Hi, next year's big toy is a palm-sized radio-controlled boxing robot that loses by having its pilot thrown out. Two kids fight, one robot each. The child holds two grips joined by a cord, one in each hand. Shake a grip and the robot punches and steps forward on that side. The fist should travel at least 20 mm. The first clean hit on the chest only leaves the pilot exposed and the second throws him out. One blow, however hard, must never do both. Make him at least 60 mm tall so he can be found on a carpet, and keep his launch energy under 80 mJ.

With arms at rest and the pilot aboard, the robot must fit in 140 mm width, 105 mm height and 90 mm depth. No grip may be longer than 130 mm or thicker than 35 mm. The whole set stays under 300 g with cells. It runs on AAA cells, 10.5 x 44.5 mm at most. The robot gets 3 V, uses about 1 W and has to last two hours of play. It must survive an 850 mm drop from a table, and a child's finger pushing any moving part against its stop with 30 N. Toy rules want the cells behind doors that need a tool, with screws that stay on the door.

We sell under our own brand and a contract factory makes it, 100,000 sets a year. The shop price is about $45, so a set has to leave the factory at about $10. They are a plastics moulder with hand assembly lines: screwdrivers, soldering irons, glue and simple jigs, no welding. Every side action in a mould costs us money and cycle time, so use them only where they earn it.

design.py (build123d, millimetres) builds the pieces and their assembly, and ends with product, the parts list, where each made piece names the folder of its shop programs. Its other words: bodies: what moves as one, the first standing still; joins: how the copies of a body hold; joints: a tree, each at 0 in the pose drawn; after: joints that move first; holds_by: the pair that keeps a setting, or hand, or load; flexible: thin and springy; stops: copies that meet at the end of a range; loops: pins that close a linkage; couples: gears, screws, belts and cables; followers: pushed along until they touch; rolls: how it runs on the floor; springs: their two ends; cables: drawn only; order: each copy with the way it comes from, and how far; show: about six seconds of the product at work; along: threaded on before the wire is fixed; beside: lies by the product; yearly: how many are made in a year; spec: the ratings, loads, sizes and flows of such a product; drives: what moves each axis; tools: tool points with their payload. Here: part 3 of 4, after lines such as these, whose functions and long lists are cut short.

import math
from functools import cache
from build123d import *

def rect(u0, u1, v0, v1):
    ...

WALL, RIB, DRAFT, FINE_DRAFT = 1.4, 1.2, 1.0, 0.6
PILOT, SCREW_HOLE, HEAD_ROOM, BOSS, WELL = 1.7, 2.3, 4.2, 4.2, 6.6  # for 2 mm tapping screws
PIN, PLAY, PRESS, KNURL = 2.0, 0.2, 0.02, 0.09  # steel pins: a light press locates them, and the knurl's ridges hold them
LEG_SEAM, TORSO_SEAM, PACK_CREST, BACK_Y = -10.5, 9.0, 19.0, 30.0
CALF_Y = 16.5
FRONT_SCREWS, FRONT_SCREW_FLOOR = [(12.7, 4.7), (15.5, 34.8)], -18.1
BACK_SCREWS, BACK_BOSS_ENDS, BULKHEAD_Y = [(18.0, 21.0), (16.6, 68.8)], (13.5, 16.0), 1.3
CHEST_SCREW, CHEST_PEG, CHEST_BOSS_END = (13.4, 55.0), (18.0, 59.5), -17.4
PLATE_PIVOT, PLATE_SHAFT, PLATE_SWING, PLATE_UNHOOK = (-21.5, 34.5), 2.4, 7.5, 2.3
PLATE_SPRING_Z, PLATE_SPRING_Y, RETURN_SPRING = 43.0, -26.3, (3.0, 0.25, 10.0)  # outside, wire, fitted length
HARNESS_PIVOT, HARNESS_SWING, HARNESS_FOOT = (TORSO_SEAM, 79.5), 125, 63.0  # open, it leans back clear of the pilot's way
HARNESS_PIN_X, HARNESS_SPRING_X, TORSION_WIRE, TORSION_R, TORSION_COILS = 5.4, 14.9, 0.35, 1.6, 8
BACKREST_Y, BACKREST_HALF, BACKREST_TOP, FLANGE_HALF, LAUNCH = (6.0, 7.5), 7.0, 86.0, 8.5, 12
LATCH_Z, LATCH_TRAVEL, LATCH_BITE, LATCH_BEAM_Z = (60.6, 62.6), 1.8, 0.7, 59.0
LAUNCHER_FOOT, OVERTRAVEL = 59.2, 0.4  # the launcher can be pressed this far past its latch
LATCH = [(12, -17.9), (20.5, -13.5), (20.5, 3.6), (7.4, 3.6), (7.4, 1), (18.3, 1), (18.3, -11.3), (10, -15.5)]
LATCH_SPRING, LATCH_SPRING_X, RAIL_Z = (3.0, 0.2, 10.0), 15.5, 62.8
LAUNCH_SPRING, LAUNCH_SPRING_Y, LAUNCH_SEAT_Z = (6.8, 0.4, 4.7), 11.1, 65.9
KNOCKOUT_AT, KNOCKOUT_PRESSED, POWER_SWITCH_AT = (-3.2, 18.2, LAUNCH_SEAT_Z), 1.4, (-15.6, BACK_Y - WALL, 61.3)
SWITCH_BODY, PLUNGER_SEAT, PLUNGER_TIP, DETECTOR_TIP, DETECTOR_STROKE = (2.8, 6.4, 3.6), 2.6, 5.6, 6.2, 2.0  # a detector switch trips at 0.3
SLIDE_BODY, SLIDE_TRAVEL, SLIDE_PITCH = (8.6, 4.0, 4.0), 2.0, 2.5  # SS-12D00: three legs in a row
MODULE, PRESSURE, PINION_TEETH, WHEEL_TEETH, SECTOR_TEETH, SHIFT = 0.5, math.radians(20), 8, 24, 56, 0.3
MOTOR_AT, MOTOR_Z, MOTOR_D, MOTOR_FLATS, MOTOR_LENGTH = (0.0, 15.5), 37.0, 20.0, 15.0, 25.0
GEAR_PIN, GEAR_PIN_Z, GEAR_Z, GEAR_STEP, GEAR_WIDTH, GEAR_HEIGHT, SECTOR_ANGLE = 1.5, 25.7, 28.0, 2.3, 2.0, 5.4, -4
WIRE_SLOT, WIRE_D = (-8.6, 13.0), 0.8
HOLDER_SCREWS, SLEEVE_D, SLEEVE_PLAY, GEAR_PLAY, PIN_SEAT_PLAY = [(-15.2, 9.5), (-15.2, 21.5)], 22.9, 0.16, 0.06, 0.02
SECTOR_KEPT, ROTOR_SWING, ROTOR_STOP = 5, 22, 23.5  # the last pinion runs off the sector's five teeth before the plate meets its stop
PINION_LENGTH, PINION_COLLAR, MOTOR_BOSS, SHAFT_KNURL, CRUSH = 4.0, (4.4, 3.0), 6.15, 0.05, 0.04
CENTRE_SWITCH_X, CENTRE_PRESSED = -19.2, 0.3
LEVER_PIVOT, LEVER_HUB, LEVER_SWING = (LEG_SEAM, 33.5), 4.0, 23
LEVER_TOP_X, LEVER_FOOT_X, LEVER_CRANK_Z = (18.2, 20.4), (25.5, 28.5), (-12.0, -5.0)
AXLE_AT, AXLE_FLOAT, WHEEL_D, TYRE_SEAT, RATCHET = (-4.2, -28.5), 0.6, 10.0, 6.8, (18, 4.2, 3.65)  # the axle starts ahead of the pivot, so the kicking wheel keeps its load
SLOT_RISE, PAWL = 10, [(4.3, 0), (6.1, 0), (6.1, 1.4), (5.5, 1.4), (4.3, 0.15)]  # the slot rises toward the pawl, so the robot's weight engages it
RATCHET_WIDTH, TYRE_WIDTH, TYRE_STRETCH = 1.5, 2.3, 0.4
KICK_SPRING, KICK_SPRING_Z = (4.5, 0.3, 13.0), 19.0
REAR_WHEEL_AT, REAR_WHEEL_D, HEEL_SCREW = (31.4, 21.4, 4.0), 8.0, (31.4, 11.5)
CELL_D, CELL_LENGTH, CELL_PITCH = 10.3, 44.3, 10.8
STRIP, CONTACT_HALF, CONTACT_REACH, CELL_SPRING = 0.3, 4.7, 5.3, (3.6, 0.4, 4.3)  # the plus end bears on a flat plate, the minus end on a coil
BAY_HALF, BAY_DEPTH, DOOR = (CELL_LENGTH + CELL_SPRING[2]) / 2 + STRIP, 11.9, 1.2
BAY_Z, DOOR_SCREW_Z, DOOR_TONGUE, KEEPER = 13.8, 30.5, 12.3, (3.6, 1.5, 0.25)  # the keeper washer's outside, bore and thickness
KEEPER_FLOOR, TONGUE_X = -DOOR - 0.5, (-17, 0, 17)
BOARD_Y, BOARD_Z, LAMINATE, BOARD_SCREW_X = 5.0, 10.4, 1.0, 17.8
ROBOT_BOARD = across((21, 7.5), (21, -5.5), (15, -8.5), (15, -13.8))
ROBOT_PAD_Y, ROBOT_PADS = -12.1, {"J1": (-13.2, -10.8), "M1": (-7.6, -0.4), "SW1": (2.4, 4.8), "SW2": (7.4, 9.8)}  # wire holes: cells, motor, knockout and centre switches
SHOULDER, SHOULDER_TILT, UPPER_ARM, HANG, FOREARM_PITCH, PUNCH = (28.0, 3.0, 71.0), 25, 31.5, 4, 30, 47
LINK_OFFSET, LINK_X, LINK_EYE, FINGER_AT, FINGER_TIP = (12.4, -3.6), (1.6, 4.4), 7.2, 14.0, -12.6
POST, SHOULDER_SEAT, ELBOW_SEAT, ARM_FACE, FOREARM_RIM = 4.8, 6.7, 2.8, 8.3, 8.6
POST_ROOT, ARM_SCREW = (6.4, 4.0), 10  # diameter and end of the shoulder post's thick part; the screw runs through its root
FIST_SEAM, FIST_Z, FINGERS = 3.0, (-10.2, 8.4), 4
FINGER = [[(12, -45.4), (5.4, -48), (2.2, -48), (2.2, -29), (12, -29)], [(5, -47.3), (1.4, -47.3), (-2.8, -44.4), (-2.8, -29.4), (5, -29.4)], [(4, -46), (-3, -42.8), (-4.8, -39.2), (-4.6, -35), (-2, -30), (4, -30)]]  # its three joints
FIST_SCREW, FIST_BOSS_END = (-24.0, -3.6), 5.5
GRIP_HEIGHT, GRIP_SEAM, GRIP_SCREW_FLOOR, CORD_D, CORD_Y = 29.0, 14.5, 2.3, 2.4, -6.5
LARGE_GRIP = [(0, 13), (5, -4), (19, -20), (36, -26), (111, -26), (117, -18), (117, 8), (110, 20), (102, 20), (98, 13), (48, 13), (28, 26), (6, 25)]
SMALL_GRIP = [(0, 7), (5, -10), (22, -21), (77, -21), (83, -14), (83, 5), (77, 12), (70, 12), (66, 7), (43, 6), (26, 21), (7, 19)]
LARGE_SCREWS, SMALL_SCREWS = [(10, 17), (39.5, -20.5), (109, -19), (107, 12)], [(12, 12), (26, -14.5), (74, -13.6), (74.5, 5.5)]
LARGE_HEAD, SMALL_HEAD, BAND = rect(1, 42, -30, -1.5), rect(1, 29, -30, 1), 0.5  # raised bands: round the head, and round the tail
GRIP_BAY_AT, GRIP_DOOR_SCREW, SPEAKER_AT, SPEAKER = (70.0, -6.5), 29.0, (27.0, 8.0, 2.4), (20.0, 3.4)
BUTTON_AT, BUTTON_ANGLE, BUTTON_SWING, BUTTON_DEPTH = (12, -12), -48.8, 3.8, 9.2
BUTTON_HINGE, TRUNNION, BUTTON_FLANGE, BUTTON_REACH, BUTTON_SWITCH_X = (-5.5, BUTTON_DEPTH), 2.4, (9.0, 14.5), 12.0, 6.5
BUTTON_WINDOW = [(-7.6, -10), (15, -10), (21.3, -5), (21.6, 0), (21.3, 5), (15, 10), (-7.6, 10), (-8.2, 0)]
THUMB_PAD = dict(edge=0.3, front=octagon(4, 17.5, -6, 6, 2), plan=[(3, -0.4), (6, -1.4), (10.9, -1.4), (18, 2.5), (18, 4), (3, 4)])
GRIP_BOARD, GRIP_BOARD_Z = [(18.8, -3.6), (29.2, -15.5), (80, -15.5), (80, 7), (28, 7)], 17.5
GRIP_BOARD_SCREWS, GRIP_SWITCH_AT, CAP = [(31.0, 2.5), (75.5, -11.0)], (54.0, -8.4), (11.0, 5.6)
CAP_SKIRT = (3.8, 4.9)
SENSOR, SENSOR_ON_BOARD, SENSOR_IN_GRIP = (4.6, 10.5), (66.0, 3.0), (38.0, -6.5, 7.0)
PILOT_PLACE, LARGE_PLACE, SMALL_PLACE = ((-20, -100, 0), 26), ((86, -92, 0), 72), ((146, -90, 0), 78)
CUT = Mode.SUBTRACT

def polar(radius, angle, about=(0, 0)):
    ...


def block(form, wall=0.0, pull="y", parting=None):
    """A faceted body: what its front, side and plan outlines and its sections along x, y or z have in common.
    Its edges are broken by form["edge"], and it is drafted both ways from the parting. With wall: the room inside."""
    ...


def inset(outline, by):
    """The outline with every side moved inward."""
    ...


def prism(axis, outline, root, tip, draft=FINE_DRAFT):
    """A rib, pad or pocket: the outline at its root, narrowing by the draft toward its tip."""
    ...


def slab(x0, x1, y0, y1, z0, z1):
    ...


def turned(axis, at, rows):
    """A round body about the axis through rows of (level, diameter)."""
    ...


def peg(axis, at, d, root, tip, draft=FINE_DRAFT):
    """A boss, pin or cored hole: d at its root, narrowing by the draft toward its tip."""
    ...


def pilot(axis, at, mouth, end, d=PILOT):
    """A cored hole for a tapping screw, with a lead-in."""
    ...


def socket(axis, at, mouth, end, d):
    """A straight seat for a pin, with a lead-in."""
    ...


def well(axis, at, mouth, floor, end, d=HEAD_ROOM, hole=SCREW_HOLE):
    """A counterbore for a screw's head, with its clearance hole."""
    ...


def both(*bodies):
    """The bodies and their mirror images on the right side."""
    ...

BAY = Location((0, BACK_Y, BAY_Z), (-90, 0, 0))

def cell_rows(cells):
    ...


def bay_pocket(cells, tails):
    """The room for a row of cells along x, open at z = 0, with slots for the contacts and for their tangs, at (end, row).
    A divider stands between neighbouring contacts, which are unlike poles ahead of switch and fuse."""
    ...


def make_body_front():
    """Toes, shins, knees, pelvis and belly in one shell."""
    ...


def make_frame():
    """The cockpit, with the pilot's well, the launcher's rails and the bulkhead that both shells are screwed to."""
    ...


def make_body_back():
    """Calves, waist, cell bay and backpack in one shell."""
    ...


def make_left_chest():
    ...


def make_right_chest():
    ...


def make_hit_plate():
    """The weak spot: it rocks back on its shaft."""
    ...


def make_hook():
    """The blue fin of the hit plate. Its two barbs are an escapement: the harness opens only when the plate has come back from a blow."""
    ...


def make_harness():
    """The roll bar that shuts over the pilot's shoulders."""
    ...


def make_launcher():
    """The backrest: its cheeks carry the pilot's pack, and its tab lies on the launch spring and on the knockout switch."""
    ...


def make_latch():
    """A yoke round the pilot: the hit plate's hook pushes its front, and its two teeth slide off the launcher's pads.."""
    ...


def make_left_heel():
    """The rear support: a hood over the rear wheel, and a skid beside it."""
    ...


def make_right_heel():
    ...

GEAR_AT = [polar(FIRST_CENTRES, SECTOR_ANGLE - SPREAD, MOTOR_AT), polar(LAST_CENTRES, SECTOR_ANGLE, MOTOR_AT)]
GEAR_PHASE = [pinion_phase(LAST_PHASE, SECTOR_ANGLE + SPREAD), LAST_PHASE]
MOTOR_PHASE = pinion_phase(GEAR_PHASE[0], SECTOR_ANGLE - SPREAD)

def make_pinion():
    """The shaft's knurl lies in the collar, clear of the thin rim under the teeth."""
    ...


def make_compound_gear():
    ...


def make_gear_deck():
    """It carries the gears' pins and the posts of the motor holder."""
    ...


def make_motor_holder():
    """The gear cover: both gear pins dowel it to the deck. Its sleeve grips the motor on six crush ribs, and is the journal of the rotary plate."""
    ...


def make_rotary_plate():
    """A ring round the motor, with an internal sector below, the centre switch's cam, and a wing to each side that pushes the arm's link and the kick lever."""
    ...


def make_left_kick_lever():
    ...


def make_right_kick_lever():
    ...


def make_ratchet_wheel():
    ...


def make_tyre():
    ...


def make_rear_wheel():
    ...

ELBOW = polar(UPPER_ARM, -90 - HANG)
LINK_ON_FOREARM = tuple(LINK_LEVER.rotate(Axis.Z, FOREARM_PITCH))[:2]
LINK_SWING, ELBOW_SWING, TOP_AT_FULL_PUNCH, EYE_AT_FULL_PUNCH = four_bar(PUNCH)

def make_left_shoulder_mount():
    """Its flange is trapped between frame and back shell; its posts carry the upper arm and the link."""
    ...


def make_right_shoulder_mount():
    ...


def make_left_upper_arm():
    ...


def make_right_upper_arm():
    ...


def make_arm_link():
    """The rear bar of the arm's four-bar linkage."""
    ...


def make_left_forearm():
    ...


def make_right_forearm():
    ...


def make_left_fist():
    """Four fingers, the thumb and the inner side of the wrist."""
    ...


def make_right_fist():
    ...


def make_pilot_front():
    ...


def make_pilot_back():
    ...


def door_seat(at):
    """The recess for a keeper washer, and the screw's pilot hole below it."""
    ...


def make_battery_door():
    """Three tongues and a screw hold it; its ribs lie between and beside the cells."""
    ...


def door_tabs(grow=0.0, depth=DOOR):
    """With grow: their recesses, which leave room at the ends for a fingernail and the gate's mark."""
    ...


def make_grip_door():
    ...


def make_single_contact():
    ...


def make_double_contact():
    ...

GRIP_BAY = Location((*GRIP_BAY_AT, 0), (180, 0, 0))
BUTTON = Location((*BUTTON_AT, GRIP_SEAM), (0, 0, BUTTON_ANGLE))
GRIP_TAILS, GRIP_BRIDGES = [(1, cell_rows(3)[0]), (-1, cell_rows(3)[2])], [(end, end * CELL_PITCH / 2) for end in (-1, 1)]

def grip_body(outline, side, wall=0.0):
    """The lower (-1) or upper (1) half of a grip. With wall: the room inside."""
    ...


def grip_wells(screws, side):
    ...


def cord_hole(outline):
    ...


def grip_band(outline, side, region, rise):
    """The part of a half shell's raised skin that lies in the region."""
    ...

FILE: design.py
def grip_shell(outline, head, screws, side, sunk):
    """A half shell with its screw wells (sunk) or bosses, and the notch and rib that hold the cord's collar."""
    tail, flank, level = max(x for x, _ in outline), min(y for _, y in outline), lambda height: GRIP_SEAM + side * height
    bands = [grip_band(outline, side, head, 0), grip_band(outline, side, rect(tail - 6.5, tail - 0.3, -30, 30), BAND * (side > 0))]
    shell = grip_body(outline, side) + bands - grip_body(outline, side, WALL)
    inside = [peg("z", at, WELL + 0.3, level(14), GRIP_SEAM) if sunk else peg("z", at, BOSS + 0.2, level(14), level(-1)) for at in screws]
    inside.append(prism("z", rect(tail - 5.5, tail - 4.1, CORD_Y - 4, CORD_Y + 4), level(14), GRIP_SEAM))
    shell += [body & (grip_body(outline, side, WALL / 2) + slab(0, tail, -40, 40, level(-2), level(1))) for body in inside]
    # Raised pads on the flank
    shell += [prism("z", [(a, flank + 0.8), (a + 0.6, flank - rise), (b - 0.6, flank - rise), (b, flank + 0.8)], GRIP_SEAM, level(height), DRAFT) for a, b, rise, height in ((tail - 24, tail - 7, 0.8, 5.5), (tail * 0.42, tail * 0.54, 0.4, 1.5))]
    holes = grip_wells(screws, side) + [peg("z", at, BOSS + 0.1, GRIP_SEAM, level(1), 0) for at in screws] if sunk else [pilot("z", at, level(-1), level(9)) for at in screws]
    return shell - [*holes, cord_hole(outline)]


def button_window():
    return BUTTON * prism("y", BUTTON_WINDOW, -4, 8.4, 0)


def button_guides(side):
    """The socket of the button's trunnion, and the two ribs between which its flange moves."""
    stroke = (BUTTON_FLANGE[1] - BUTTON_HINGE[0]) * math.sin(math.radians(BUTTON_SWING))
    ribs = [prism("z", rect(*BUTTON_FLANGE, y, y + RIB), side * 13.6, side * 10) for y in (BUTTON_DEPTH - 2 * RIB - 0.05, BUTTON_DEPTH + stroke)]
    eye = peg("z", BUTTON_HINGE, TRUNNION + PLAY + 2 * RIB, side * 13.6, side * 10) - socket("z", BUTTON_HINGE, side * 10, side * 13.1, TRUNNION + PLAY)
    return [BUTTON * body for body in (*ribs, eye)]


def grip_bay():
    return [GRIP_BAY * body for body in (bay_pocket(3, GRIP_TAILS + GRIP_BRIDGES), *door_tabs(PLAY), *both(*door_seat((GRIP_DOOR_SCREW, 0))))]

def make_large_grip_base():
    """The side with the cell bay and the speaker."""
    with BuildPart() as part:
        add(grip_shell(LARGE_GRIP, LARGE_HEAD, LARGE_SCREWS, -1, True))
        box = [prism("z", rect(-BAY_HALF - 1.5, BAY_HALF + 1.5, -18.6, 18.6), 0, -BAY_DEPTH - RIB), *both(peg("z", (GRIP_DOOR_SCREW, 0), BOSS + 0.2, -1, -9), peg("z", (GRIP_DOOR_SCREW, 0), 6, -1, -3.4)), *door_tabs(WALL, 2 * DOOR)]
        add([(GRIP_BAY * body) & grip_body(LARGE_GRIP, -1, WALL / 2) for body in box])
        add([*button_guides(-1), peg("z", SPEAKER_AT[:2], SPEAKER[0] + 2.8, 1, 4.8)])
        add([*grip_bay(), button_window(), well("z", SPEAKER_AT[:2], 4.8, SPEAKER_AT[2], WALL, SPEAKER[0] + 0.1, 18.4), *grip_wells(LARGE_SCREWS, -1)], mode=CUT)
        with Locations((*SPEAKER_AT[:2], 0)):
            for ring in range(3):
                with PolarLocations(3.6 * ring, max(6 * ring, 1)):
                    Cylinder(1.1, 4, mode=CUT)
    return part.part


def make_large_grip_cover():
    x, y = GRIP_SWITCH_AT
    with BuildPart() as part:
        add(grip_shell(LARGE_GRIP, LARGE_HEAD, LARGE_SCREWS, 1, False))
        add([*button_guides(1), *(peg("z", at, BOSS + 0.2, GRIP_HEIGHT - 1, GRIP_BOARD_Z + LAMINATE) for at in GRIP_BOARD_SCREWS)])
        add([button_window(), *(pilot("z", at, GRIP_BOARD_Z + LAMINATE, GRIP_HEIGHT - WALL) for at in GRIP_BOARD_SCREWS)], mode=CUT)
        with BuildSketch(Plane.XY.offset(GRIP_HEIGHT)):
            with Locations(GRIP_SWITCH_AT):
                RectangleRounded(CAP[0] + SLIDE_TRAVEL + 0.4, CAP[1] + 0.4, 1.2)
        extrude(amount=-WALL, mode=CUT)
    return part.part


def nose_groove(side):
    return Location((2.3, -0.8, 0), (0, 0, 16.4)) * prism("z", [(-1.4, -2), (0.75, -0.6), (0.75, 0.6), (-1.4, 2)], GRIP_SEAM + side * 12, GRIP_SEAM, DRAFT)


def make_small_grip_base():
    x, y, z = SENSOR_IN_GRIP
    with BuildPart() as part:
        add(grip_shell(SMALL_GRIP, SMALL_HEAD, SMALL_SCREWS, -1, False))
        add([prism("z", rect(x + k, x + k + WALL, y - 4, y + 4), 1, z) for k in (1.5, 7.5)])  # the shake sensor's cradle
        add([turned("x", (y, z), [(x - 1, SENSOR[0] + 0.06), (x + 12, SENSOR[0] + 0.06)]), nose_groove(-1)], mode=CUT)
    return part.part


def make_small_grip_cover():
    with BuildPart() as part:
        add(grip_shell(SMALL_GRIP, SMALL_HEAD, SMALL_SCREWS, 1, True))
        add(nose_groove(1), mode=CUT)
    return part.part


def button_body(wall=0.0):
    return block(dict(edge=0.9, front=[(x - 0.4 * (x > 0), z) for x, z in inset(BUTTON_WINDOW, PLAY)], plan=[(-9, -0.7), (10.6, -0.7), (23, 6), (23, 20), (-9, 20)]), wall, parting=BUTTON_DEPTH)


def cap_pockets():
    return [slab(-0.78, 0.78, -0.78, 0.78, 0, 3.2), prism("z", rect(-0.78, 0.78, -0.78, 0.78), 3.2, 7), *both(prism("z", rect(2.1, 4.2, -1.5, 1.5), CAP_SKIRT[0], 7.6))]


def make_button():
    """It is hinged at the nose, so it cannot wedge wherever the thumb presses."""
    with BuildPart() as part:
        add([button_body(), block(THUMB_PAD, parting=BUTTON_DEPTH)])
        add([button_body(WALL), slab(-20, 30, BUTTON_DEPTH, 30, -20, 20)], mode=CUT)
        # Trunnions, stop flanges and the rib that presses the switch
        for way in (-1, 1):
            add([turned("z", BUTTON_HINGE, [(way * 8.4, TRUNNION), (way * (BUTTON_REACH - 0.3), TRUNNION), (way * BUTTON_REACH, TRUNNION - 0.6)]), slab(*BUTTON_FLANGE, BUTTON_DEPTH - RIB, BUTTON_DEPTH, way * 9, way * BUTTON_REACH)])
        add(prism("y", rect(BUTTON_SWITCH_X - 0.7, BUTTON_SWITCH_X + 0.7, 4, 9), 0, BUTTON_DEPTH))
    return part.part


def make_switch_cap():
    """It stands on the slide switch's knob; z = 0 is the switch's top."""
    with BuildPart() as part:
        with BuildSketch(Plane.XY.offset(CAP_SKIRT[0])):
            Rectangle(CAP[0] + 2 * SLIDE_TRAVEL + 2, CAP[1] + 2.4)
        extrude(amount=CAP_SKIRT[1] - CAP_SKIRT[0])
        with BuildSketch(Plane.XY.offset(CAP_SKIRT[1])):
            RectangleRounded(*CAP, 1)
        extrude(amount=4.2, taper=DRAFT)
        chamfer(edges().group_by(Axis.Z)[-1], 0.6)
        add(prism("z", rect(-2, 2, -2, 2), CAP_SKIRT[0], 0.3))
        add(cap_pockets(), mode=CUT)
    return part.part


# ---------------------------------------------------------------- boards and springs

def make_robot_board():
    with BuildPart() as part:
        with BuildSketch():
            Polygon(*ROBOT_BOARD, align=None)
            with GridLocations(2 * BOARD_SCREW_X, 0, 2, 1):
                Circle(1.1, mode=CUT)
        extrude(amount=LAMINATE)
    return part.part


def make_grip_board():
    with BuildPart() as part:
        with BuildSketch():
            Polygon(*GRIP_BOARD, align=None)
            with Locations(*GRIP_BOARD_SCREWS):
                Circle(1.1, mode=CUT)
        extrude(amount=LAMINATE)
    return part.part


def coil(outside, wire, length):
    with BuildPart() as part:
        with BuildSketch():
            Circle(outside / 2)
            Circle(outside / 2 - wire, mode=CUT)
        extrude(amount=length)
    return part.part


def make_launch_spring():
    return coil(*LAUNCH_SPRING)


def make_return_spring():
    return coil(*RETURN_SPRING)


def make_latch_spring():
    return coil(*LATCH_SPRING)


def make_cell_spring():
    return coil(*CELL_SPRING)


def make_kick_spring():
    return coil(*KICK_SPRING)


# The harness spring lies about z: one leg bears under the harness, the other on the frame's ledge.
TORSION_PITCH, TORSION_LEGS, TORSION_WRAP = 0.42, ((80, 7.6), (-55, 6.5)), 360 * TORSION_COILS + 135  # legs: where each leaves the coil, and its length
TORSION_RISE = TORSION_PITCH * TORSION_WRAP / 360
TORSION_TIPS = [(*polar(length, angle + way * 90, polar(TORSION_R, angle)), z) for (angle, length), way, z in zip(TORSION_LEGS, (1, -1), (0, TORSION_RISE))]


def make_harness_spring():
    with BuildPart() as part:
        add(turned("z", (0, 0), [(-TORSION_WIRE / 2, 2 * TORSION_R + TORSION_WIRE), (TORSION_RISE + TORSION_WIRE / 2, 2 * TORSION_R + TORSION_WIRE)]))
        add(peg("z", (0, 0), 2 * TORSION_R - TORSION_WIRE, -1, 9, 0), mode=CUT)
        for (angle, length), tip in zip(TORSION_LEGS, TORSION_TIPS):
            root = Vector(*polar(TORSION_R, angle), tip[2])
            add(Solid.make_cylinder(TORSION_WIRE / 2 - 0.005, length, Plane(root, z_dir=Vector(tip) - root)))
    return part.part


# ---------------------------------------------------------------- bought parts

def screw(d, length, head):
    """A tapping screw with a cross recess; head: rows of (height, diameter)."""
    top = head[-1][0]
    with BuildPart() as part:
        add(turned("z", (0, 0), [(-length, 0.4), (0.8 * d - length, d), (head[0][0], d), *head]))
        add([Rot(0, 0, turn) * prism("y", [(-0.55 * d, top + 0.1), (0, top - 0.6 * d), (0.55 * d, top + 0.1)], -0.25, 0.25, 0) for turn in (0, 90)], mode=CUT)
    return part.part


def make_pan_screw(length=8):
    return screw(2, length, [(0, 3.8), (0.96, 3.8), (1.66, 2.6)])


def make_arm_screw():
    return screw(2.3, ARM_SCREW, [(0, 6.4), (0.5, 6.4), (0.5, 4.6), (1.4, 4.4), (2.1, 2.8)])


def make_door_screw():
    return screw(2, 7, [(-2, 2), (-2, 1.5), (-1.25, 1.5), (-0.05, 3.9)])


def knurl(d, start, end, rise=KNURL):
    """The ridges of a straight knurl on a pin along z."""
    return [peg("z", polar(d / 2 + rise - 0.2, 60 * k), 0.4, start, end, 0) for k in range(6)]


def knurled_pin(d, length, *bands):
    with BuildPart() as part:
        add(turned("z", (0, 0), [(0, 0.8 * d), (0.1 * d, d), (length - 0.1 * d, d), (length, 0.8 * d)]))
        for band in bands:
            add(knurl(d, *band))
    return part.part


def make_harness_pin():
    return knurled_pin(PIN, 16, (13.8, 15.6))


def make_axle():
    return knurled_pin(PIN, 10, (0.3, 2.8), (7.2, 9.7))


def make_gear_pin():
    return knurled_pin(GEAR_PIN, 11, (0.2, 1.9))


def make_cell():
    with BuildPart() as part:
        add(turned("z", (0, 0), [(0, 9.5), (0.5, CELL_D), (42.6, CELL_D), (43.1, 9.5), (43.1, 3.7), (CELL_LENGTH, 3.7)]))
    return part.part


def make_motor():
    """The can of a 130 motor, with its two terminals."""
    with BuildPart() as part:
        with BuildSketch():
            Circle(MOTOR_D / 2)
            Rectangle(MOTOR_D, MOTOR_FLATS, mode=Mode.INTERSECT)
        extrude(amount=-MOTOR_LENGTH)
        add([peg("z", (0, 0), 10, -MOTOR_LENGTH, -27.3, 0), peg("z", (0, 0), MOTOR_BOSS, 0, 1.7, 0), *both(slab(7.9, 8.3, -3.5, -1.5, -26.6, -24))])
        add(turned("z", (0, 0), [(-28, 2.05), (-19, 2.05), (-19, 13), (-2, 13), (-2, 2.05), (2, 2.05)]), mode=CUT)
    return part.part


def make_motor_rotor():
    with BuildPart() as part:
        add(turned("z", (0, 0), [(-28.5, 2), (-18.9, 2), (-18.9, 6), (-15, 6), (-15, 12.4), (-5, 12.4), (-5, 6), (-2.1, 6), (-2.1, 2), (9.5, 2)]))
        add(knurl(2, 2.6, 5.2, SHAFT_KNURL))
    return part.part


def make_slide_switch():
    """z = 0 is its top; the knob is drawn at one end of its travel."""
    length, width, height = SLIDE_BODY
    with BuildPart() as part:
        add(slab(-length / 2, length / 2, -width / 2, width / 2, -height, 0))
        add([slab(-0.8 - SLIDE_TRAVEL / 2, 0.8 + SLIDE_TRAVEL / 2, -0.85, 0.85, -1, 0), slab(-3.2, 3.2, -1.3, 1.3, -1.6, -0.5)], mode=CUT)
    return part.part


def make_slide_knob():
    with BuildPart() as part:
        add([slab(-0.8, 0.8, -0.8, 0.8, -1, 3), slab(-2.1, 2.1, -1.25, 1.25, -1.55, -0.55)])
    return part.part


def push_switch(size, stroke):
    """The housing of a push switch, standing on z = 0, with the room for its plunger."""
    length, width, height = size
    with BuildPart() as part:
        add(slab(-length / 2, length / 2, -width / 2, width / 2, 0, height))
        add(turned("z", (0, 0), [(height - 1 - stroke, 2.1), (height - 0.5, 2.1), (height - 0.5, 1.45), (height, 1.45)]), mode=CUT)
    return part.part


def make_plunger(tip):
    """z = 0 is the underside of its collar; tip: its height over the switch's base."""
    with BuildPart() as part:
        add(turned("z", (0, 0), [(0, 2), (0.5, 2), (0.5, 1.4), (tip - PLUNGER_SEAT - 0.2, 1.4), (tip - PLUNGER_SEAT, 1)]))
    return part.part


def make_speaker():
    with BuildPart() as part:
        add(turned("z", (0, 0), [(0, SPEAKER[0]), (1.8, SPEAKER[0]), (2.4, 12), (SPEAKER[1], 12)]))
        add(turned("z", (0, 0), [(0, SPEAKER[0] - 2), (0.4, SPEAKER[0] - 2), (1.2, 7)]), mode=CUT)  # the diaphragm
    return part.part


def make_shake_sensor():
    with BuildPart() as part:
        add(peg("z", (0, 0), SENSOR[0], 0, SENSOR[1], 0))
    return part.part


def make_keeper():
    """The door's screw is driven through it once; then it stays on the screw's neck, and keeps the screw with the door."""
    outside, bore, thickness = KEEPER
    return coil(outside, (outside - bore) / 2, thickness)


def make_cord_collar():
    return coil(5.4, (5.4 - CORD_D) / 2, 2.5)


# ---------------------------------------------------------------- places

SIDES = (1, -1)  # left, right
PILOT_STAND, LARGE, SMALL = (Location(at, (0, 0, turn)) for at, turn in (PILOT_PLACE, LARGE_PLACE, SMALL_PLACE))
FROM_FRONT, FROM_BEHIND, UPSIDE_DOWN = (90, 0, 0), (-90, 0, 0), (180, 0, 0)
LATCH_MID, LEVER_MID = sum(LATCH_Z) / 2, sum(LEVER_FOOT_X) / 2
AXLE = (LEVER_PIVOT[0] + AXLE_AT[0], LEVER_PIVOT[1] + AXLE_AT[1])
TORSION = Plane((HARNESS_SPRING_X, *HARNESS_PIVOT), x_dir=(0, 1, 0), z_dir=(1, 0, 0)).location
POWER_SWITCH = Location(POWER_SWITCH_AT, FROM_BEHIND)
GRIP_TOP = GRIP_BOARD_Z + LAMINATE
GRIP_SWITCH = LARGE * Pos(*GRIP_SWITCH_AT, GRIP_TOP + SLIDE_BODY[2])
KNOB_OFF = Pos(-SLIDE_TRAVEL / 2, 0, 0)
BUTTON_SWITCH = LARGE * BUTTON * Plane((BUTTON_SWITCH_X, BUTTON_DEPTH + PLUNGER_TIP, GRIP_TOP - GRIP_SEAM + SWITCH_BODY[0] / 2), x_dir=(0, 0, 1), z_dir=(0, -1, 0)).location
KNOCKOUT_SWITCH, CENTRE_SWITCH = Location(KNOCKOUT_AT), Location((CENTRE_SWITCH_X, MOTOR_AT[1], MOTOR_Z + SWITCH_BODY[0] / 2), (0, 90, 0))
CELL_AXIS = 5.2 - BAY_DEPTH


def shoulder(s):
    return Location((s * SHOULDER[0], *SHOULDER[1:]), (0, -s * SHOULDER_TILT, 0))


def elbow(s):
    return shoulder(s) * Location((0, *ELBOW), (-FOREARM_PITCH, 0, 0))


def link(s):
    return shoulder(s) * Location((0, *LINK_OFFSET), (-HANG, 0, 0))


def sideways(s, x, y, z, way=1):
    """On side s, with its z pointing outward (way 1) or inward."""
    return Location((s * x, y, z), (0, way * s * 90, 0))


def cell_place(row, way):
    """way: the end of the bay at which its plus nub lies."""
    return sideways(way, BAY_HALF - STRIP - CELL_LENGTH, row, CELL_AXIS)


def contact_place(end, row):
    return Plane((end * BAY_HALF, row, CELL_AXIS), x_dir=(0, 0, 1), z_dir=(-end, 0, 0)).location


def cells_in_bays():
    """Bay, row and way of every cell. The robot's upper cell has its plus end on the right, at the red lead."""
    return [(bay, row, first * (-1) ** k) for bay, cells, first in ((BAY, 2, -1), (LARGE * GRIP_BAY, 3, 1)) for k, row in enumerate(cell_rows(cells))]


def wheel_places(offset):
    return [sideways(s, LEVER_MID + way * (1.7 + offset), *AXLE, way) for s in SIDES for way in (1, -1)]


if __name__ == "__main__":
    long_screw, short_screw, arm_screw, door_screw = make_pan_screw(8), make_pan_screw(6), make_arm_screw(), make_door_screw()
    gear, arm_link, ratchet_wheel, tyre, rear_wheel = make_compound_gear(), make_arm_link(), make_ratchet_wheel(), make_tyre(), make_rear_wheel()
    gear_pin, axle, harness_pin, latch_spring, kick_spring = make_gear_pin(), make_axle(), make_harness_pin(), make_latch_spring(), make_kick_spring()
    cell, single_contact, double_contact, sensor, collar = make_cell(), make_single_contact(), make_double_contact(), make_shake_sensor(), make_cord_collar()
    slide_switch, slide_knob, switch, plunger = make_slide_switch(), make_slide_knob(), push_switch(SWITCH_BODY, 1), make_plunger(PLUNGER_TIP)
    detector, detector_plunger, cell_spring, keeper = push_switch(SWITCH_BODY, DETECTOR_STROKE), make_plunger(DETECTOR_TIP), make_cell_spring(), make_keeper()
    door_screw_places = [BAY * Pos(0, BAY_Z - DOOR_SCREW_Z, 0), *(LARGE * GRIP_BAY * Pos(s * GRIP_DOOR_SCREW, 0, 0) for s in SIDES)]
    assembly = Compound(children=[
        Location() * make_body_back(),  # Body back-1
        Location() * make_frame(),  # Cockpit frame-1
        Location() * make_body_front(),  # Body front-1
        Location() * make_left_chest(),  # Left chest armour-1
        Location() * make_right_chest(),  # Right chest armour-1
        Location() * make_hit_plate(),  # Hit plate-1
        Location() * make_hook(),  # Harness hook-1
        Location() * make_harness(),  # Harness-1
        *[sideways(s, HARNESS_PIN_X, *HARNESS_PIVOT) * harness_pin for s in SIDES],  # Harness pin
        TORSION * make_harness_spring(),  # Harness spring-1
        Location() * make_launcher(),  # Launcher-1
        Pos(0, LAUNCH_SPRING_Y, LAUNCH_SEAT_Z) * make_launch_spring(),  # Launch spring-1
        Location() * make_latch(),  # Launcher latch-1
        Location((0, PLATE_SPRING_Y, PLATE_SPRING_Z), FROM_BEHIND) * make_return_spring(),  # Return spring-1
        *[Location((s * LATCH_SPRING_X, LATCH[2][1], LATCH_MID), FROM_BEHIND) * latch_spring for s in SIDES],  # Latch spring
        Location() * make_gear_deck(),  # Gear deck-1
        *[Pos(*at, GEAR_PIN_Z) * gear_pin for at in GEAR_AT],  # Gear pin
        *[Location((*GEAR_AT[k], GEAR_Z + k * GEAR_STEP), (0, 0, GEAR_PHASE[k])) * gear for k in (0, 1)],  # Compound gear
        Location() * make_motor_holder(),  # Motor holder-1
        Location((*MOTOR_AT, MOTOR_Z), UPSIDE_DOWN) * make_motor(),  # Motor-1
        Location((*MOTOR_AT, MOTOR_Z), UPSIDE_DOWN) * make_motor_rotor(),  # Motor rotor-1
        Location((*MOTOR_AT, GEAR_Z - 0.3), (0, 0, MOTOR_PHASE)) * make_pinion(),  # Pinion-1
        Pos(*MOTOR_AT, 0) * make_rotary_plate(),  # Rotary plate-1
        Pos(0, *LEVER_PIVOT) * make_left_kick_lever(),  # Left kick lever-1
        Pos(0, *LEVER_PIVOT) * make_right_kick_lever(),  # Right kick lever-1
        *[Location((s * LEVER_MID, LEG_SEAM + 2, KICK_SPRING_Z), FROM_BEHIND) * kick_spring for s in SIDES],  # Kick spring
        *[sideways(s, LEVER_MID - 5, *AXLE) * axle for s in SIDES],  # Axle
        *[place * ratchet_wheel for place in wheel_places(0)],  # Ratchet wheel
        *[place * tyre for place in wheel_places(RATCHET_WIDTH)],  # Tyre
        Location() * make_left_heel(),  # Left rear support-1
        Location() * make_right_heel(),  # Right rear support-1
        *[sideways(s, *REAR_WHEEL_AT) * rear_wheel for s in SIDES],  # Rear wheel
        shoulder(1) * make_left_shoulder_mount(),  # Left shoulder mount-1
        shoulder(-1) * make_right_shoulder_mount(),  # Right shoulder mount-1
        shoulder(1) * make_left_upper_arm(),  # Left upper arm-1
        shoulder(-1) * make_right_upper_arm(),  # Right upper arm-1
        *[link(s) * Rot(0, 0, 90 - s * 90) * arm_link for s in SIDES],  # Arm link
        elbow(1) * make_left_forearm(),  # Left forearm-1
        elbow(-1) * make_right_forearm(),  # Right forearm-1
        elbow(1) * make_left_fist(),  # Left fist-1
        elbow(-1) * make_right_fist(),  # Right fist-1
        *[shoulder(s) * sideways(s, SHOULDER_SEAT, 0, 0) * arm_screw for s in SIDES],  # Arm screw
        *[elbow(s) * sideways(s, x, *at, -1) * arm_screw for s in SIDES for x, at in ((ELBOW_SEAT, (0, 0)), (LINK_X[0] - 0.15, LINK_ON_FOREARM))],  # Arm screw
        *[Location((s * x, FRONT_SCREW_FLOOR, z), FROM_FRONT) * long_screw for x, z in FRONT_SCREWS for s in SIDES],  # Screw
        *[Location((s * x, y, z), FROM_BEHIND) * long_screw for (x, z), y in zip((*BACK_SCREWS, HEEL_SCREW), (end + WALL for end in (*BACK_BOSS_ENDS, CALF_Y))) for s in SIDES],  # Screw
        *[elbow(s) * sideways(s, FIST_BOSS_END - RIB, *FIST_SCREW, -1) * long_screw for s in SIDES],  # Screw
        *[LARGE * Location((*at, GRIP_SEAM - GRIP_SCREW_FLOOR), UPSIDE_DOWN) * long_screw for at in LARGE_SCREWS],  # Screw
        *[SMALL * Pos(*at, GRIP_SEAM + GRIP_SCREW_FLOOR) * long_screw for at in SMALL_SCREWS],  # Screw
        *[Location((s * x, y, z), FROM_BEHIND) * short_screw for (x, z), y in ((CHEST_SCREW, CHEST_BOSS_END + RIB), ((BOARD_SCREW_X, BOARD_Z), BOARD_Y + LAMINATE)) for s in SIDES],  # Short screw
        *[Pos(*at, MOTOR_Z) * short_screw for at in HOLDER_SCREWS],  # Short screw
        *[LARGE * Location((*at, GRIP_BOARD_Z), UPSIDE_DOWN) * short_screw for at in GRIP_BOARD_SCREWS],  # Short screw
        Location((0, BOARD_Y, BOARD_Z), FROM_BEHIND) * make_robot_board(),  # Robot board-1
        *[place * slide_switch for place in (POWER_SWITCH, GRIP_SWITCH)],  # Slide switch
        *[place * KNOB_OFF * slide_knob for place in (POWER_SWITCH, GRIP_SWITCH)],  # Slide switch knob
        BUTTON_SWITCH * switch,  # Push switch-1
        BUTTON_SWITCH * Pos(0, 0, PLUNGER_SEAT) * plunger,  # Push switch plunger-1
        *[place * detector for place in (KNOCKOUT_SWITCH, CENTRE_SWITCH)],  # Detector switch
        *[place * Pos(0, 0, PLUNGER_SEAT - pressed) * detector_plunger for place, pressed in ((KNOCKOUT_SWITCH, KNOCKOUT_PRESSED), (CENTRE_SWITCH, CENTRE_PRESSED))],  # Detector switch plunger
        *[bay * cell_place(row, way) * cell for bay, row, way in cells_in_bays()],  # Cell
        *[bay * contact_place(-way, row) * Pos(0, 0, STRIP) * cell_spring for bay, row, way in cells_in_bays()],  # Cell spring
        *[BAY * contact_place(-1, row) * single_contact for row in cell_rows(2)],  # Single contact
        *[LARGE * GRIP_BAY * contact_place(*at) * single_contact for at in GRIP_TAILS],  # Single contact
        BAY * contact_place(1, 0) * double_contact,  # Double contact-1
        *[LARGE * GRIP_BAY * contact_place(*at) * double_contact for at in GRIP_BRIDGES],  # Double contact
        BAY * make_battery_door(),  # Battery door-1
        *[place * door_screw for place in door_screw_places],  # Door screw
        *[place * Pos(0, 0, KEEPER_FLOOR) * keeper for place in door_screw_places],  # Keeper washer
        PILOT_STAND * make_pilot_front(),  # Pilot front-1
        PILOT_STAND * make_pilot_back(),  # Pilot back-1
        LARGE * make_large_grip_base(),  # Large grip base-1
        LARGE * make_large_grip_cover(),  # Large grip cover-1
        LARGE * GRIP_BAY * make_grip_door(),  # Grip door-1
        LARGE * BUTTON * make_button(),  # Button-1
        GRIP_SWITCH * KNOB_OFF * make_switch_cap(),  # Switch cap-1
        LARGE * Pos(0, 0, GRIP_BOARD_Z) * make_grip_board(),  # Grip board-1
        LARGE * Pos(*SPEAKER_AT) * make_speaker(),  # Speaker-1
        SMALL * make_small_grip_base(),  # Small grip base-1
        SMALL * make_small_grip_cover(),  # Small grip cover-1
        *[place * sensor for place in (LARGE * sideways(1, *SENSOR_ON_BOARD, GRIP_TOP + SENSOR[0] / 2), SMALL * sideways(1, *SENSOR_IN_GRIP))],  # Shake sensor
        *[place * sideways(1, max(outline)[0] - 4.1, CORD_Y, GRIP_SEAM) * collar for place, outline in ((LARGE, LARGE_GRIP), (SMALL, SMALL_GRIP))],  # Cord collar
    ])


# ---------------------------------------------------------------- product

WHITE, BLUE, GREY, BLACK, NATURAL = "#e4e3f0 plastic", "#1c2aa8 plastic", "#565c60 plastic", "#17191c plastic", "#efece2 plastic"
FULL_PUNCH = 46.8  # the link's angle where the sector runs off its pinion
SPRUNG_CONTACTS = ["Double contact-1", "Single contact-2", "Double contact-2", "Double contact-3", "Single contact-4"]  # they face the minus ends of cells 1 to 5
FINGER_FORCE = 30  # newtons, against any stop
ACETAL, UP, DOWN, FRONT, BEHIND = "acetal (POM)", [0, 0, 1], [0, 0, -1], [0, -1, 0], [0, 1, 0]
HANDS = {"left": 1, "right": -1}


def made(material, finish, *names, **more):
    return {name: {"folder": name.lower().replace(" ", "_"), "material": material, "finish": finish, **more} for name in names}


def point(place, *at):
    return [round(c, 3) for c in (place * Pos(*at)).position]


def heading(place, *way):
    return [round(c, 5) for c in (place * Pos(*way)).position - place.position]


def copies(name, *numbers):
    return [f"{name}-{k}" for k in numbers]


def put(names, way=None, travel=25, **more):
    return {"put": [names] if isinstance(names, str) else names, **({"from": way, "travel": travel} if way else {}), **more}


def wire(finish, *points, d=WIRE_D):
    ways = [(Vector(b) - Vector(a)).normalized() for a, b in zip(points[:1] + points[:-1], points[1:] + points[-1:])]
    return {"d": d, "finish": finish, "through": [["body", list(at), [round(c, 3) for c in way]] for at, way in zip(points, ways)]}


def jab(hand, reached):
    return [{"move": {"waist": -HANDS[hand] * ROTOR_SWING, f"{hand} punch": FULL_PUNCH, "roll": reached}, "seconds": 0.45}, {"move": {"waist": 0, f"{hand} punch": 0}, "seconds": 0.4}]


def own_thread(d, start, length):
    return [{"male": True, "d": d, "pitch": -0.8, "from": [0, 0, start], "to": [0, 0, -length]}]


def side_parts(hand):
    """The bodies, joints, joins and sub-assemblies of one side."""
    s, name, k = HANDS[hand], hand.capitalize(), 1 if hand == "left" else 2
    swing, outward, inward = heading(shoulder(s), -1, 0, 0), heading(shoulder(s), s, 0, 0), heading(shoulder(s), -s, 0, 0)
    wheels, tyres, screws = copies("Ratchet wheel", 2 * k - 1, 2 * k), copies("Tyre", 2 * k - 1, 2 * k), copies("Arm screw", 2 * k + 1, 2 * k + 2)
    upper, lever, mount = f"{name} upper arm-1", f"{name} kick lever-1", f"{name} shoulder mount-1"
    return {
        "bodies": {f"{hand} link": [f"Arm link-{k}"], f"{hand} forearm": [f"{name} forearm-1", f"{name} fist-1", f"Screw-{10 + k}", *screws], f"{hand} upper arm": [upper],
                   f"{hand} kick lever": [lever], f"{hand} front wheel": [f"Axle-{k}", *wheels, *tyres], f"{hand} rear wheel": [f"Rear wheel-{k}"]},
        "joints": [{"name": f"{hand} punch", "type": "hinge", "on": "body", "moves": f"{hand} link", "at": point(link(s), s * 3, 0, 0), "axis": swing, "range": [0, round(LINK_SWING, 1)]},
                   {"name": f"{hand} shoulder", "type": "hinge", "on": "body", "moves": f"{hand} upper arm", "at": point(shoulder(s), s * 3, 0, 0), "axis": swing, "range": [0, PUNCH]},
                   {"name": f"{hand} elbow", "type": "hinge", "on": f"{hand} upper arm", "moves": f"{hand} forearm", "at": point(elbow(s), s * 5, 0, 0), "axis": swing, "range": [round(ELBOW_SWING, 1), 0]},
                   {"name": f"{hand} kick", "type": "hinge", "on": "body", "moves": f"{hand} kick lever", "at": [s * 26, *LEVER_PIVOT], "axis": [1, 0, 0], "range": [0, LEVER_SWING]},
                   {"name": f"{hand} front wheel", "type": "turn-slide", "on": f"{hand} kick lever", "moves": f"{hand} front wheel", "at": [s * LEVER_MID, *AXLE], "axis": [0, *polar(1, 180 - SLOT_RISE)], "about": [1, 0, 0],
                    "range": {"slide": [0, AXLE_FLOAT], "turn": [0, 360]}},
                   {"name": f"{hand} rear wheel", "type": "hinge", "on": "body", "moves": f"{hand} rear wheel", "at": [s * REAR_WHEEL_AT[0], *REAR_WHEEL_AT[1:]], "axis": [1, 0, 0]}],
        "loops": [{"between": [f"{hand} link", f"{hand} forearm"], "at": point(elbow(s), s * 3, *LINK_ON_FOREARM), "axis": swing}],
        "followers": [{"joint": f"{hand} punch", "between": [f"Arm link-{k}", "Rotary plate-1"], "toward": -1}, {"joint": f"{hand} kick", "between": [lever, "Rotary plate-1"], "toward": -1}],
        "stops": [{"joint": f"{hand} shoulder", "at": at, "between": [upper, mount]} for at in (0, PUNCH)] + [{"joint": f"{hand} kick", "at": 0, "between": [lever, "Body front-1"]}],
        "joins": [[f"Axle-{k}", wheel, "press"] for wheel in wheels] + [[tyre, wheel, "press"] for tyre, wheel in zip(tyres, wheels)] + [[f"Harness pin-{k}", "Harness-1", "press"], [f"Gear pin-{k}", "Gear deck-1", "press"]],
        "springs": [{"copy": f"Kick spring-{k}", "from": [f"{hand} kick lever", [s * LEVER_MID, LEG_SEAM + 2, KICK_SPRING_Z]], "to": ["body", [s * LEVER_MID, LEG_SEAM + 2 + KICK_SPRING[2], KICK_SPRING_Z]]},
                    {"copy": f"Latch spring-{k}", "from": ["latch", [s * LATCH_SPRING_X, LATCH[2][1], LATCH_MID]], "to": ["body", [s * LATCH_SPRING_X, LATCH[2][1] + LATCH_SPRING[2], LATCH_MID]]}],
        "tools": [{"on": f"{name} fist-1", "at": point(elbow(s), s * FIST_SEAM, FINGER[0][1][1], -3.6), "payload_kg": 0}],
        "leg": [{"group": f"{hand} leg", "steps": [put(lever), put(f"Axle-{k}", [s, 0, 0], 12), put(wheels[0], [s, 0, 0], 8), put(wheels[1], [-s, 0, 0], 8), put(tyres[0], [s, 0, 0], 6), put(tyres[1], [-s, 0, 0], 6)]},
                put(f"Kick spring-{k}", FRONT), put(f"@{hand} leg", path=[[0, -6, 0], [0, -4, -3.6], [0, -35, 0]])],
        "arm": [{"group": f"{hand} arm", "steps": [put(f"{name} forearm-1"), put(f"{name} fist-1", inward, 15), put(f"Screw-{10 + k}", inward, 15), put(upper, inward, 15), put(f"Arm link-{k}", inward, 15), put(screws, inward, 15)]},
                put(f"@{hand} arm", outward), put(f"Arm screw-{k}", outward, 15)],
    }


def both_sides(key):
    return [item for hand in HANDS for item in side_parts(hand)[key]]


def riser(lane):
    """A wire's way from under the gear deck up the back wall, in one of six lanes."""
    x, row = WIRE_SLOT[0] + 0.95 * (lane % 3 - 1), lane // 3
    return [(x, WIRE_SLOT[1] - 0.5 + row, 22), (x, WIRE_SLOT[1] - 0.5 + row, 27.5), (x, 19, 32 - row), (x, 25.4 + row, 34.4), *((x, 26.9 + row, z) for z in (38.5, 43, 54))]


def sprung_contact(k, way):
    """Two steps of the order: a contact gets its coil, and goes into its bay."""
    plate = SPRUNG_CONTACTS[k - 1]
    bay, _, end = cells_in_bays()[k - 1]
    return [{"group": f"contact {k}", "steps": [put(plate), put(f"Cell spring-{k}", heading(bay, end, 0, 0), 10)]}, put(f"@contact {k}", way)]


def robot_pad(x):
    return [(x, BOARD_Y + LAMINATE, BOARD_Z - ROBOT_PAD_Y), (x, 9, BOARD_Z - ROBOT_PAD_Y)]


product = {
    "name": "Radio-controlled boxing robot toy with ejecting pilot",
    "yearly": 100000,
    "pieces": {
        **made("ABS", WHITE, "Body back", "Cockpit frame", "Body front", "Hit plate", "Left forearm", "Right forearm", "Battery door", "Pilot front", "Pilot back",
               "Large grip base", "Large grip cover", "Grip door", "Small grip base", "Small grip cover"),
        **made("ABS", BLUE, "Left chest armour", "Right chest armour", "Harness hook", "Left upper arm", "Right upper arm", "Launcher"),
        **made("ABS", GREY, "Harness", "Left fist", "Right fist"),
        **made("PA6 GF30", BLACK, "Left shoulder mount", "Right shoulder mount"),
        **made("ABS", BLACK, "Left rear support", "Right rear support", "Gear deck", "Motor holder", "Button", "Switch cap"),
        **made(ACETAL, NATURAL, "Pinion", "Compound gear", "Rotary plate", "Left kick lever", "Right kick lever", "Ratchet wheel", "Launcher latch"),
        **made(ACETAL, BLACK, "Arm link", "Rear wheel"),
        **made("TPE", "black rubber", "Tyre"),
        **made("stainless steel 304", "stainless steel", "Launch spring", "Return spring", "Latch spring", "Kick spring"),
        **made("spring steel", "blackened steel", "Harness spring", flexible=True),
        **made("stainless steel 304", "nickel", "Cell spring"),
        **made("steel DC01", "nickel", "Single contact", "Double contact"),
        **made("FR4", "green", "Robot board", "Grip board"),
        **{name: {"bought": size, "material": "steel", "finish": "nickel", "grams": grams} for name, size, grams in
           (("Harness pin", "pin 2 x 16, knurled at one end", 0.39), ("Axle", "pin 2 x 10, knurled at both ends", 0.25), ("Gear pin", "pin 1.5 x 11, knurled at one end", 0.15))},
        "Screw": {"bought": "TAPPING 2x8", "finish": "blackened steel"}, "Short screw": {"bought": "TAPPING 2x6", "finish": "blackened steel"}, "Cell": {"bought": "CELL AAA", "grams": 11.5},
        "Arm screw": {"bought": "washer-head tapping screw 2.3 x 10, cross recess", "material": "steel", "finish": "nickel", "grams": 0.5, "threads": own_thread(2.3, 0, ARM_SCREW)},
        "Door screw": {"bought": "countersunk tapping screw 2 x 7, necked under the head, cross recess", "material": "steel", "finish": "nickel", "grams": 0.17, "threads": own_thread(2, -2, 7)},
        "Keeper washer": {"bought": "screw retaining washer 1.5 x 3.6 x 0.25", "material": "PA6", "finish": NATURAL, "grams": 0.003, "flexible": True},
        **{name: {"bought": "130 brushed DC motor 3 V 1.2 W, with knurled shaft and suppression capacitor", "material": "steel", "finish": "zinc steel", "grams": grams} for name, grams in (("Motor", 12), ("Motor rotor", 5))},
        **{name: {"bought": "slide switch 6 V 2 A", "material": "PA6", "finish": BLACK, "grams": grams} for name, grams in (("Slide switch", 0.3), ("Slide switch knob", 0.03))},
        **{name: {"bought": "push switch with return spring, 5 V 10 mA", "material": "PA6", "finish": BLACK, "grams": grams} for name, grams in (("Push switch", 0.1), ("Push switch plunger", 0.01))},

        **{name: {"bought": "detector switch, 2 mm travel, trips at 0.3 mm, 0.15 N, 5 V 10 mA", "material": "PA6", "finish": BLACK, "grams": grams} for name, grams in (("Detector switch", 0.1), ("Detector switch plunger", 0.01))},
        "Speaker": {"bought": "speaker 20 mm 8 ohm 0.25 W", "material": "steel", "finish": "zinc steel", "grams": 2.2},
        "Shake sensor": {"bought": "spring vibration switch SW-18020P", "material": "PVC", "finish": BLACK, "grams": 0.3},
        "Cord collar": {"bought": "cord stop, supplied moulded on the 2.4 mm cord", "material": "PVC", "finish": BLACK, "grams": 0.06},
    },
    "bodies": {"body": ["Body back-1"], "rotary plate": ["Rotary plate-1"], "second gear": ["Compound gear-2"], "first gear": ["Compound gear-1"], "rotor": ["Motor rotor-1", "Pinion-1"],
               **side_parts("left")["bodies"], **side_parts("right")["bodies"],
               "hit plate": ["Hit plate-1", "Harness hook-1"], "harness": ["Harness-1", *copies("Harness pin", 1, 2)], "latch": ["Launcher latch-1"], "launcher": ["Launcher-1"],
               "knockout plunger": ["Detector switch plunger-1"], "centre plunger": ["Detector switch plunger-2"], "power knob": ["Slide switch knob-1"], "button": ["Button-1"], "button plunger": ["Push switch plunger-1"], "grip knob": ["Slide switch knob-2", "Switch cap-1"]},
    "joins": [*both_sides("joins"), ["Pinion-1", "Motor rotor-1", "press"], ["Harness hook-1", "Hit plate-1", "glue"], ["Pilot front-1", "Pilot back-1", "glue"], ["Switch cap-1", "Slide switch knob-2", "press"],
              ["Slide switch-1", "Body back-1", "press"], ["Detector switch-1", "Body back-1", "glue"], ["Detector switch-2", "Motor holder-1", "glue"], ["Speaker-1", "Large grip base-1", "glue"], ["Shake sensor-2", "Small grip base-1", "glue"],
              *([name, "Grip board-1", "solder"] for name in ("Slide switch-2", "Push switch-1", "Shake sensor-1")), *([f"Cell spring-{k}", plate, "solder"] for k, plate in enumerate(SPRUNG_CONTACTS, 1))],
    "joints": [
        {"name": "waist", "type": "hinge", "on": "body", "moves": "rotary plate", "at": [*MOTOR_AT, 45], "axis": UP, "range": [-ROTOR_STOP, ROTOR_STOP]},
        *({"name": name, "type": "hinge", "on": "body", "moves": name, "at": [*at, z], "axis": UP} for name, at, z in (("second gear", GEAR_AT[1], 32), ("first gear", GEAR_AT[0], 30), ("rotor", MOTOR_AT, MOTOR_Z))),
        *both_sides("joints"),
        # Until the harness is open, the hook's fin meets its nose before the nub meets the latch; and it opens only once the plate is back. So one blow cannot also free the launcher.
        {"name": "hit", "type": "hinge", "on": "body", "moves": "hit plate", "at": [0, *PLATE_PIVOT], "axis": [-1, 0, 0], "range": [0, PLATE_SWING], "after": {"harness": HARNESS_SWING}},
        {"name": "harness", "type": "hinge", "on": "body", "moves": "harness", "at": [0, *HARNESS_PIVOT], "axis": [-1, 0, 0], "range": [0, HARNESS_SWING], "after": {"hit": PLATE_UNHOOK}, "holds_by": ["Harness hook-1", "Harness-1"]},
        {"name": "latch", "type": "slide", "on": "body", "moves": "latch", "at": [0, 0, LATCH_MID], "axis": BEHIND, "range": [0, LATCH_TRAVEL]},
        {"name": "launch", "type": "slide", "on": "body", "moves": "launcher", "at": [0, 7, 72], "axis": UP, "range": [-OVERTRAVEL, LAUNCH], "after": {"harness": HARNESS_SWING, "hit": PLATE_SWING}, "holds_by": ["Launcher latch-1", "Launcher-1"]},
        {"name": "knockout", "type": "slide", "on": "body", "moves": "knockout plunger", "at": list(KNOCKOUT_AT), "axis": UP, "range": [KNOCKOUT_PRESSED - DETECTOR_STROKE, KNOCKOUT_PRESSED]},
        {"name": "centre", "type": "slide", "on": "body", "moves": "centre plunger", "at": point(CENTRE_SWITCH, 0, 0, 3), "axis": [1, 0, 0], "range": [CENTRE_PRESSED - DETECTOR_STROKE, CENTRE_PRESSED]},
        {"name": "power", "type": "slide", "on": "body", "moves": "power knob", "at": list(POWER_SWITCH_AT), "axis": [1, 0, 0], "range": [0, SLIDE_TRAVEL], "holds_by": ["Slide switch-1", "Slide switch knob-1"]},
        # The button is momentary: the switch's own spring brings it back.
        {"name": "button", "type": "hinge", "on": "body", "moves": "button", "at": point(LARGE * BUTTON, *BUTTON_HINGE, 0), "axis": UP, "range": [0, BUTTON_SWING], "holds_by": "hand"},
        {"name": "button switch", "type": "slide", "on": "body", "moves": "button plunger", "at": point(BUTTON_SWITCH, 0, 0, 3), "axis": heading(BUTTON_SWITCH, 0, 0, -1), "range": [0, 1]},
        {"name": "grip switch", "type": "slide", "on": "body", "moves": "grip knob", "at": point(GRIP_SWITCH, 0, 0, 0), "axis": heading(LARGE, 1, 0, 0), "range": [0, SLIDE_TRAVEL], "holds_by": ["Slide switch-2", "Slide switch knob-2"]},
    ],
    "loops": both_sides("loops"),
    "couples": [{"follows": "second gear", "drive": "waist", "ratio": SECTOR_TEETH / PINION_TEETH, "between": ["Compound gear-2", "Rotary plate-1"]},
                {"follows": "first gear", "drive": "second gear", "ratio": -WHEEL_TEETH / PINION_TEETH, "between": ["Compound gear-1", "Compound gear-2"]},
                {"follows": "rotor", "drive": "first gear", "ratio": -WHEEL_TEETH / PINION_TEETH, "between": ["Pinion-1", "Compound gear-1"]}],
    "followers": [*both_sides("followers"), {"joint": "latch", "between": ["Launcher latch-1", "Harness hook-1"], "toward": -1},
                  {"joint": "knockout", "between": ["Detector switch plunger-1", "Launcher-1"], "toward": 1}, {"joint": "centre", "between": ["Detector switch plunger-2", "Rotary plate-1"], "toward": 1},
                  {"joint": "button switch", "between": ["Push switch plunger-1", "Button-1"], "toward": -1}],
    # Gears, pivots, guides and the latch's teeth are greased at assembly.
    "stops": [*both_sides("stops"), {"joint": "hit", "at": 0, "between": ["Hit plate-1", "Body front-1"]}, {"joint": "harness", "at": HARNESS_SWING, "between": ["Harness-1", "Body back-1"]},
              {"joint": "launch", "at": LAUNCH, "between": ["Launcher-1", "Body back-1"]}, {"joint": "launch", "at": -OVERTRAVEL, "between": ["Launcher-1", "Cockpit frame-1"]},
              {"joint": "hit", "at": PLATE_SWING, "between": ["Hit plate-1", "Cockpit frame-1"]}, *({"joint": "waist", "at": s * ROTOR_STOP, "between": ["Rotary plate-1", "Body back-1"]} for s in SIDES)],
    "springs": [*both_sides("springs"),
                {"copy": "Return spring-1", "from": ["hit plate", [0, PLATE_SPRING_Y, PLATE_SPRING_Z]], "to": ["body", [0, PLATE_SPRING_Y + RETURN_SPRING[2], PLATE_SPRING_Z]]},
                {"copy": "Launch spring-1", "from": ["body", [0, LAUNCH_SPRING_Y, LAUNCH_SEAT_Z]], "to": ["launcher", [0, LAUNCH_SPRING_Y, LAUNCH_SEAT_Z + LAUNCH_SPRING[2]]]},
                {"copy": "Harness spring-1", "from": ["body", point(TORSION, *TORSION_TIPS[1])], "to": ["harness", point(TORSION, *TORSION_TIPS[0])]}],
    # The motor gives 0.8 mN m running, and 2.1 stalled on two cells under load; 63 to 1 at 70% efficiency.
    # A pulse runs the sector off its pinion, so the motor never meets the stop; the kick spring holds it ready to mesh.
    # The motor then reverses until the centre switch changes over, and is braked there.
    "drives": [{"joint": "waist", "by": ["Motor-1", "Motor rotor-1"], "rated": 0.035, "peak": 0.09, "speed": 840}],
    "tools": both_sides("tools"),
    "rolls": {"along": FRONT, "wheels": [["left front wheel.turn", "Tyre-1"], ["right front wheel.turn", "Tyre-3"], ["left rear wheel", "Rear wheel-1"], ["right rear wheel", "Rear wheel-2"]]},
    "beside": ["Pilot front-1", "Pilot back-1", "Large grip base-1", "Small grip base-1"],
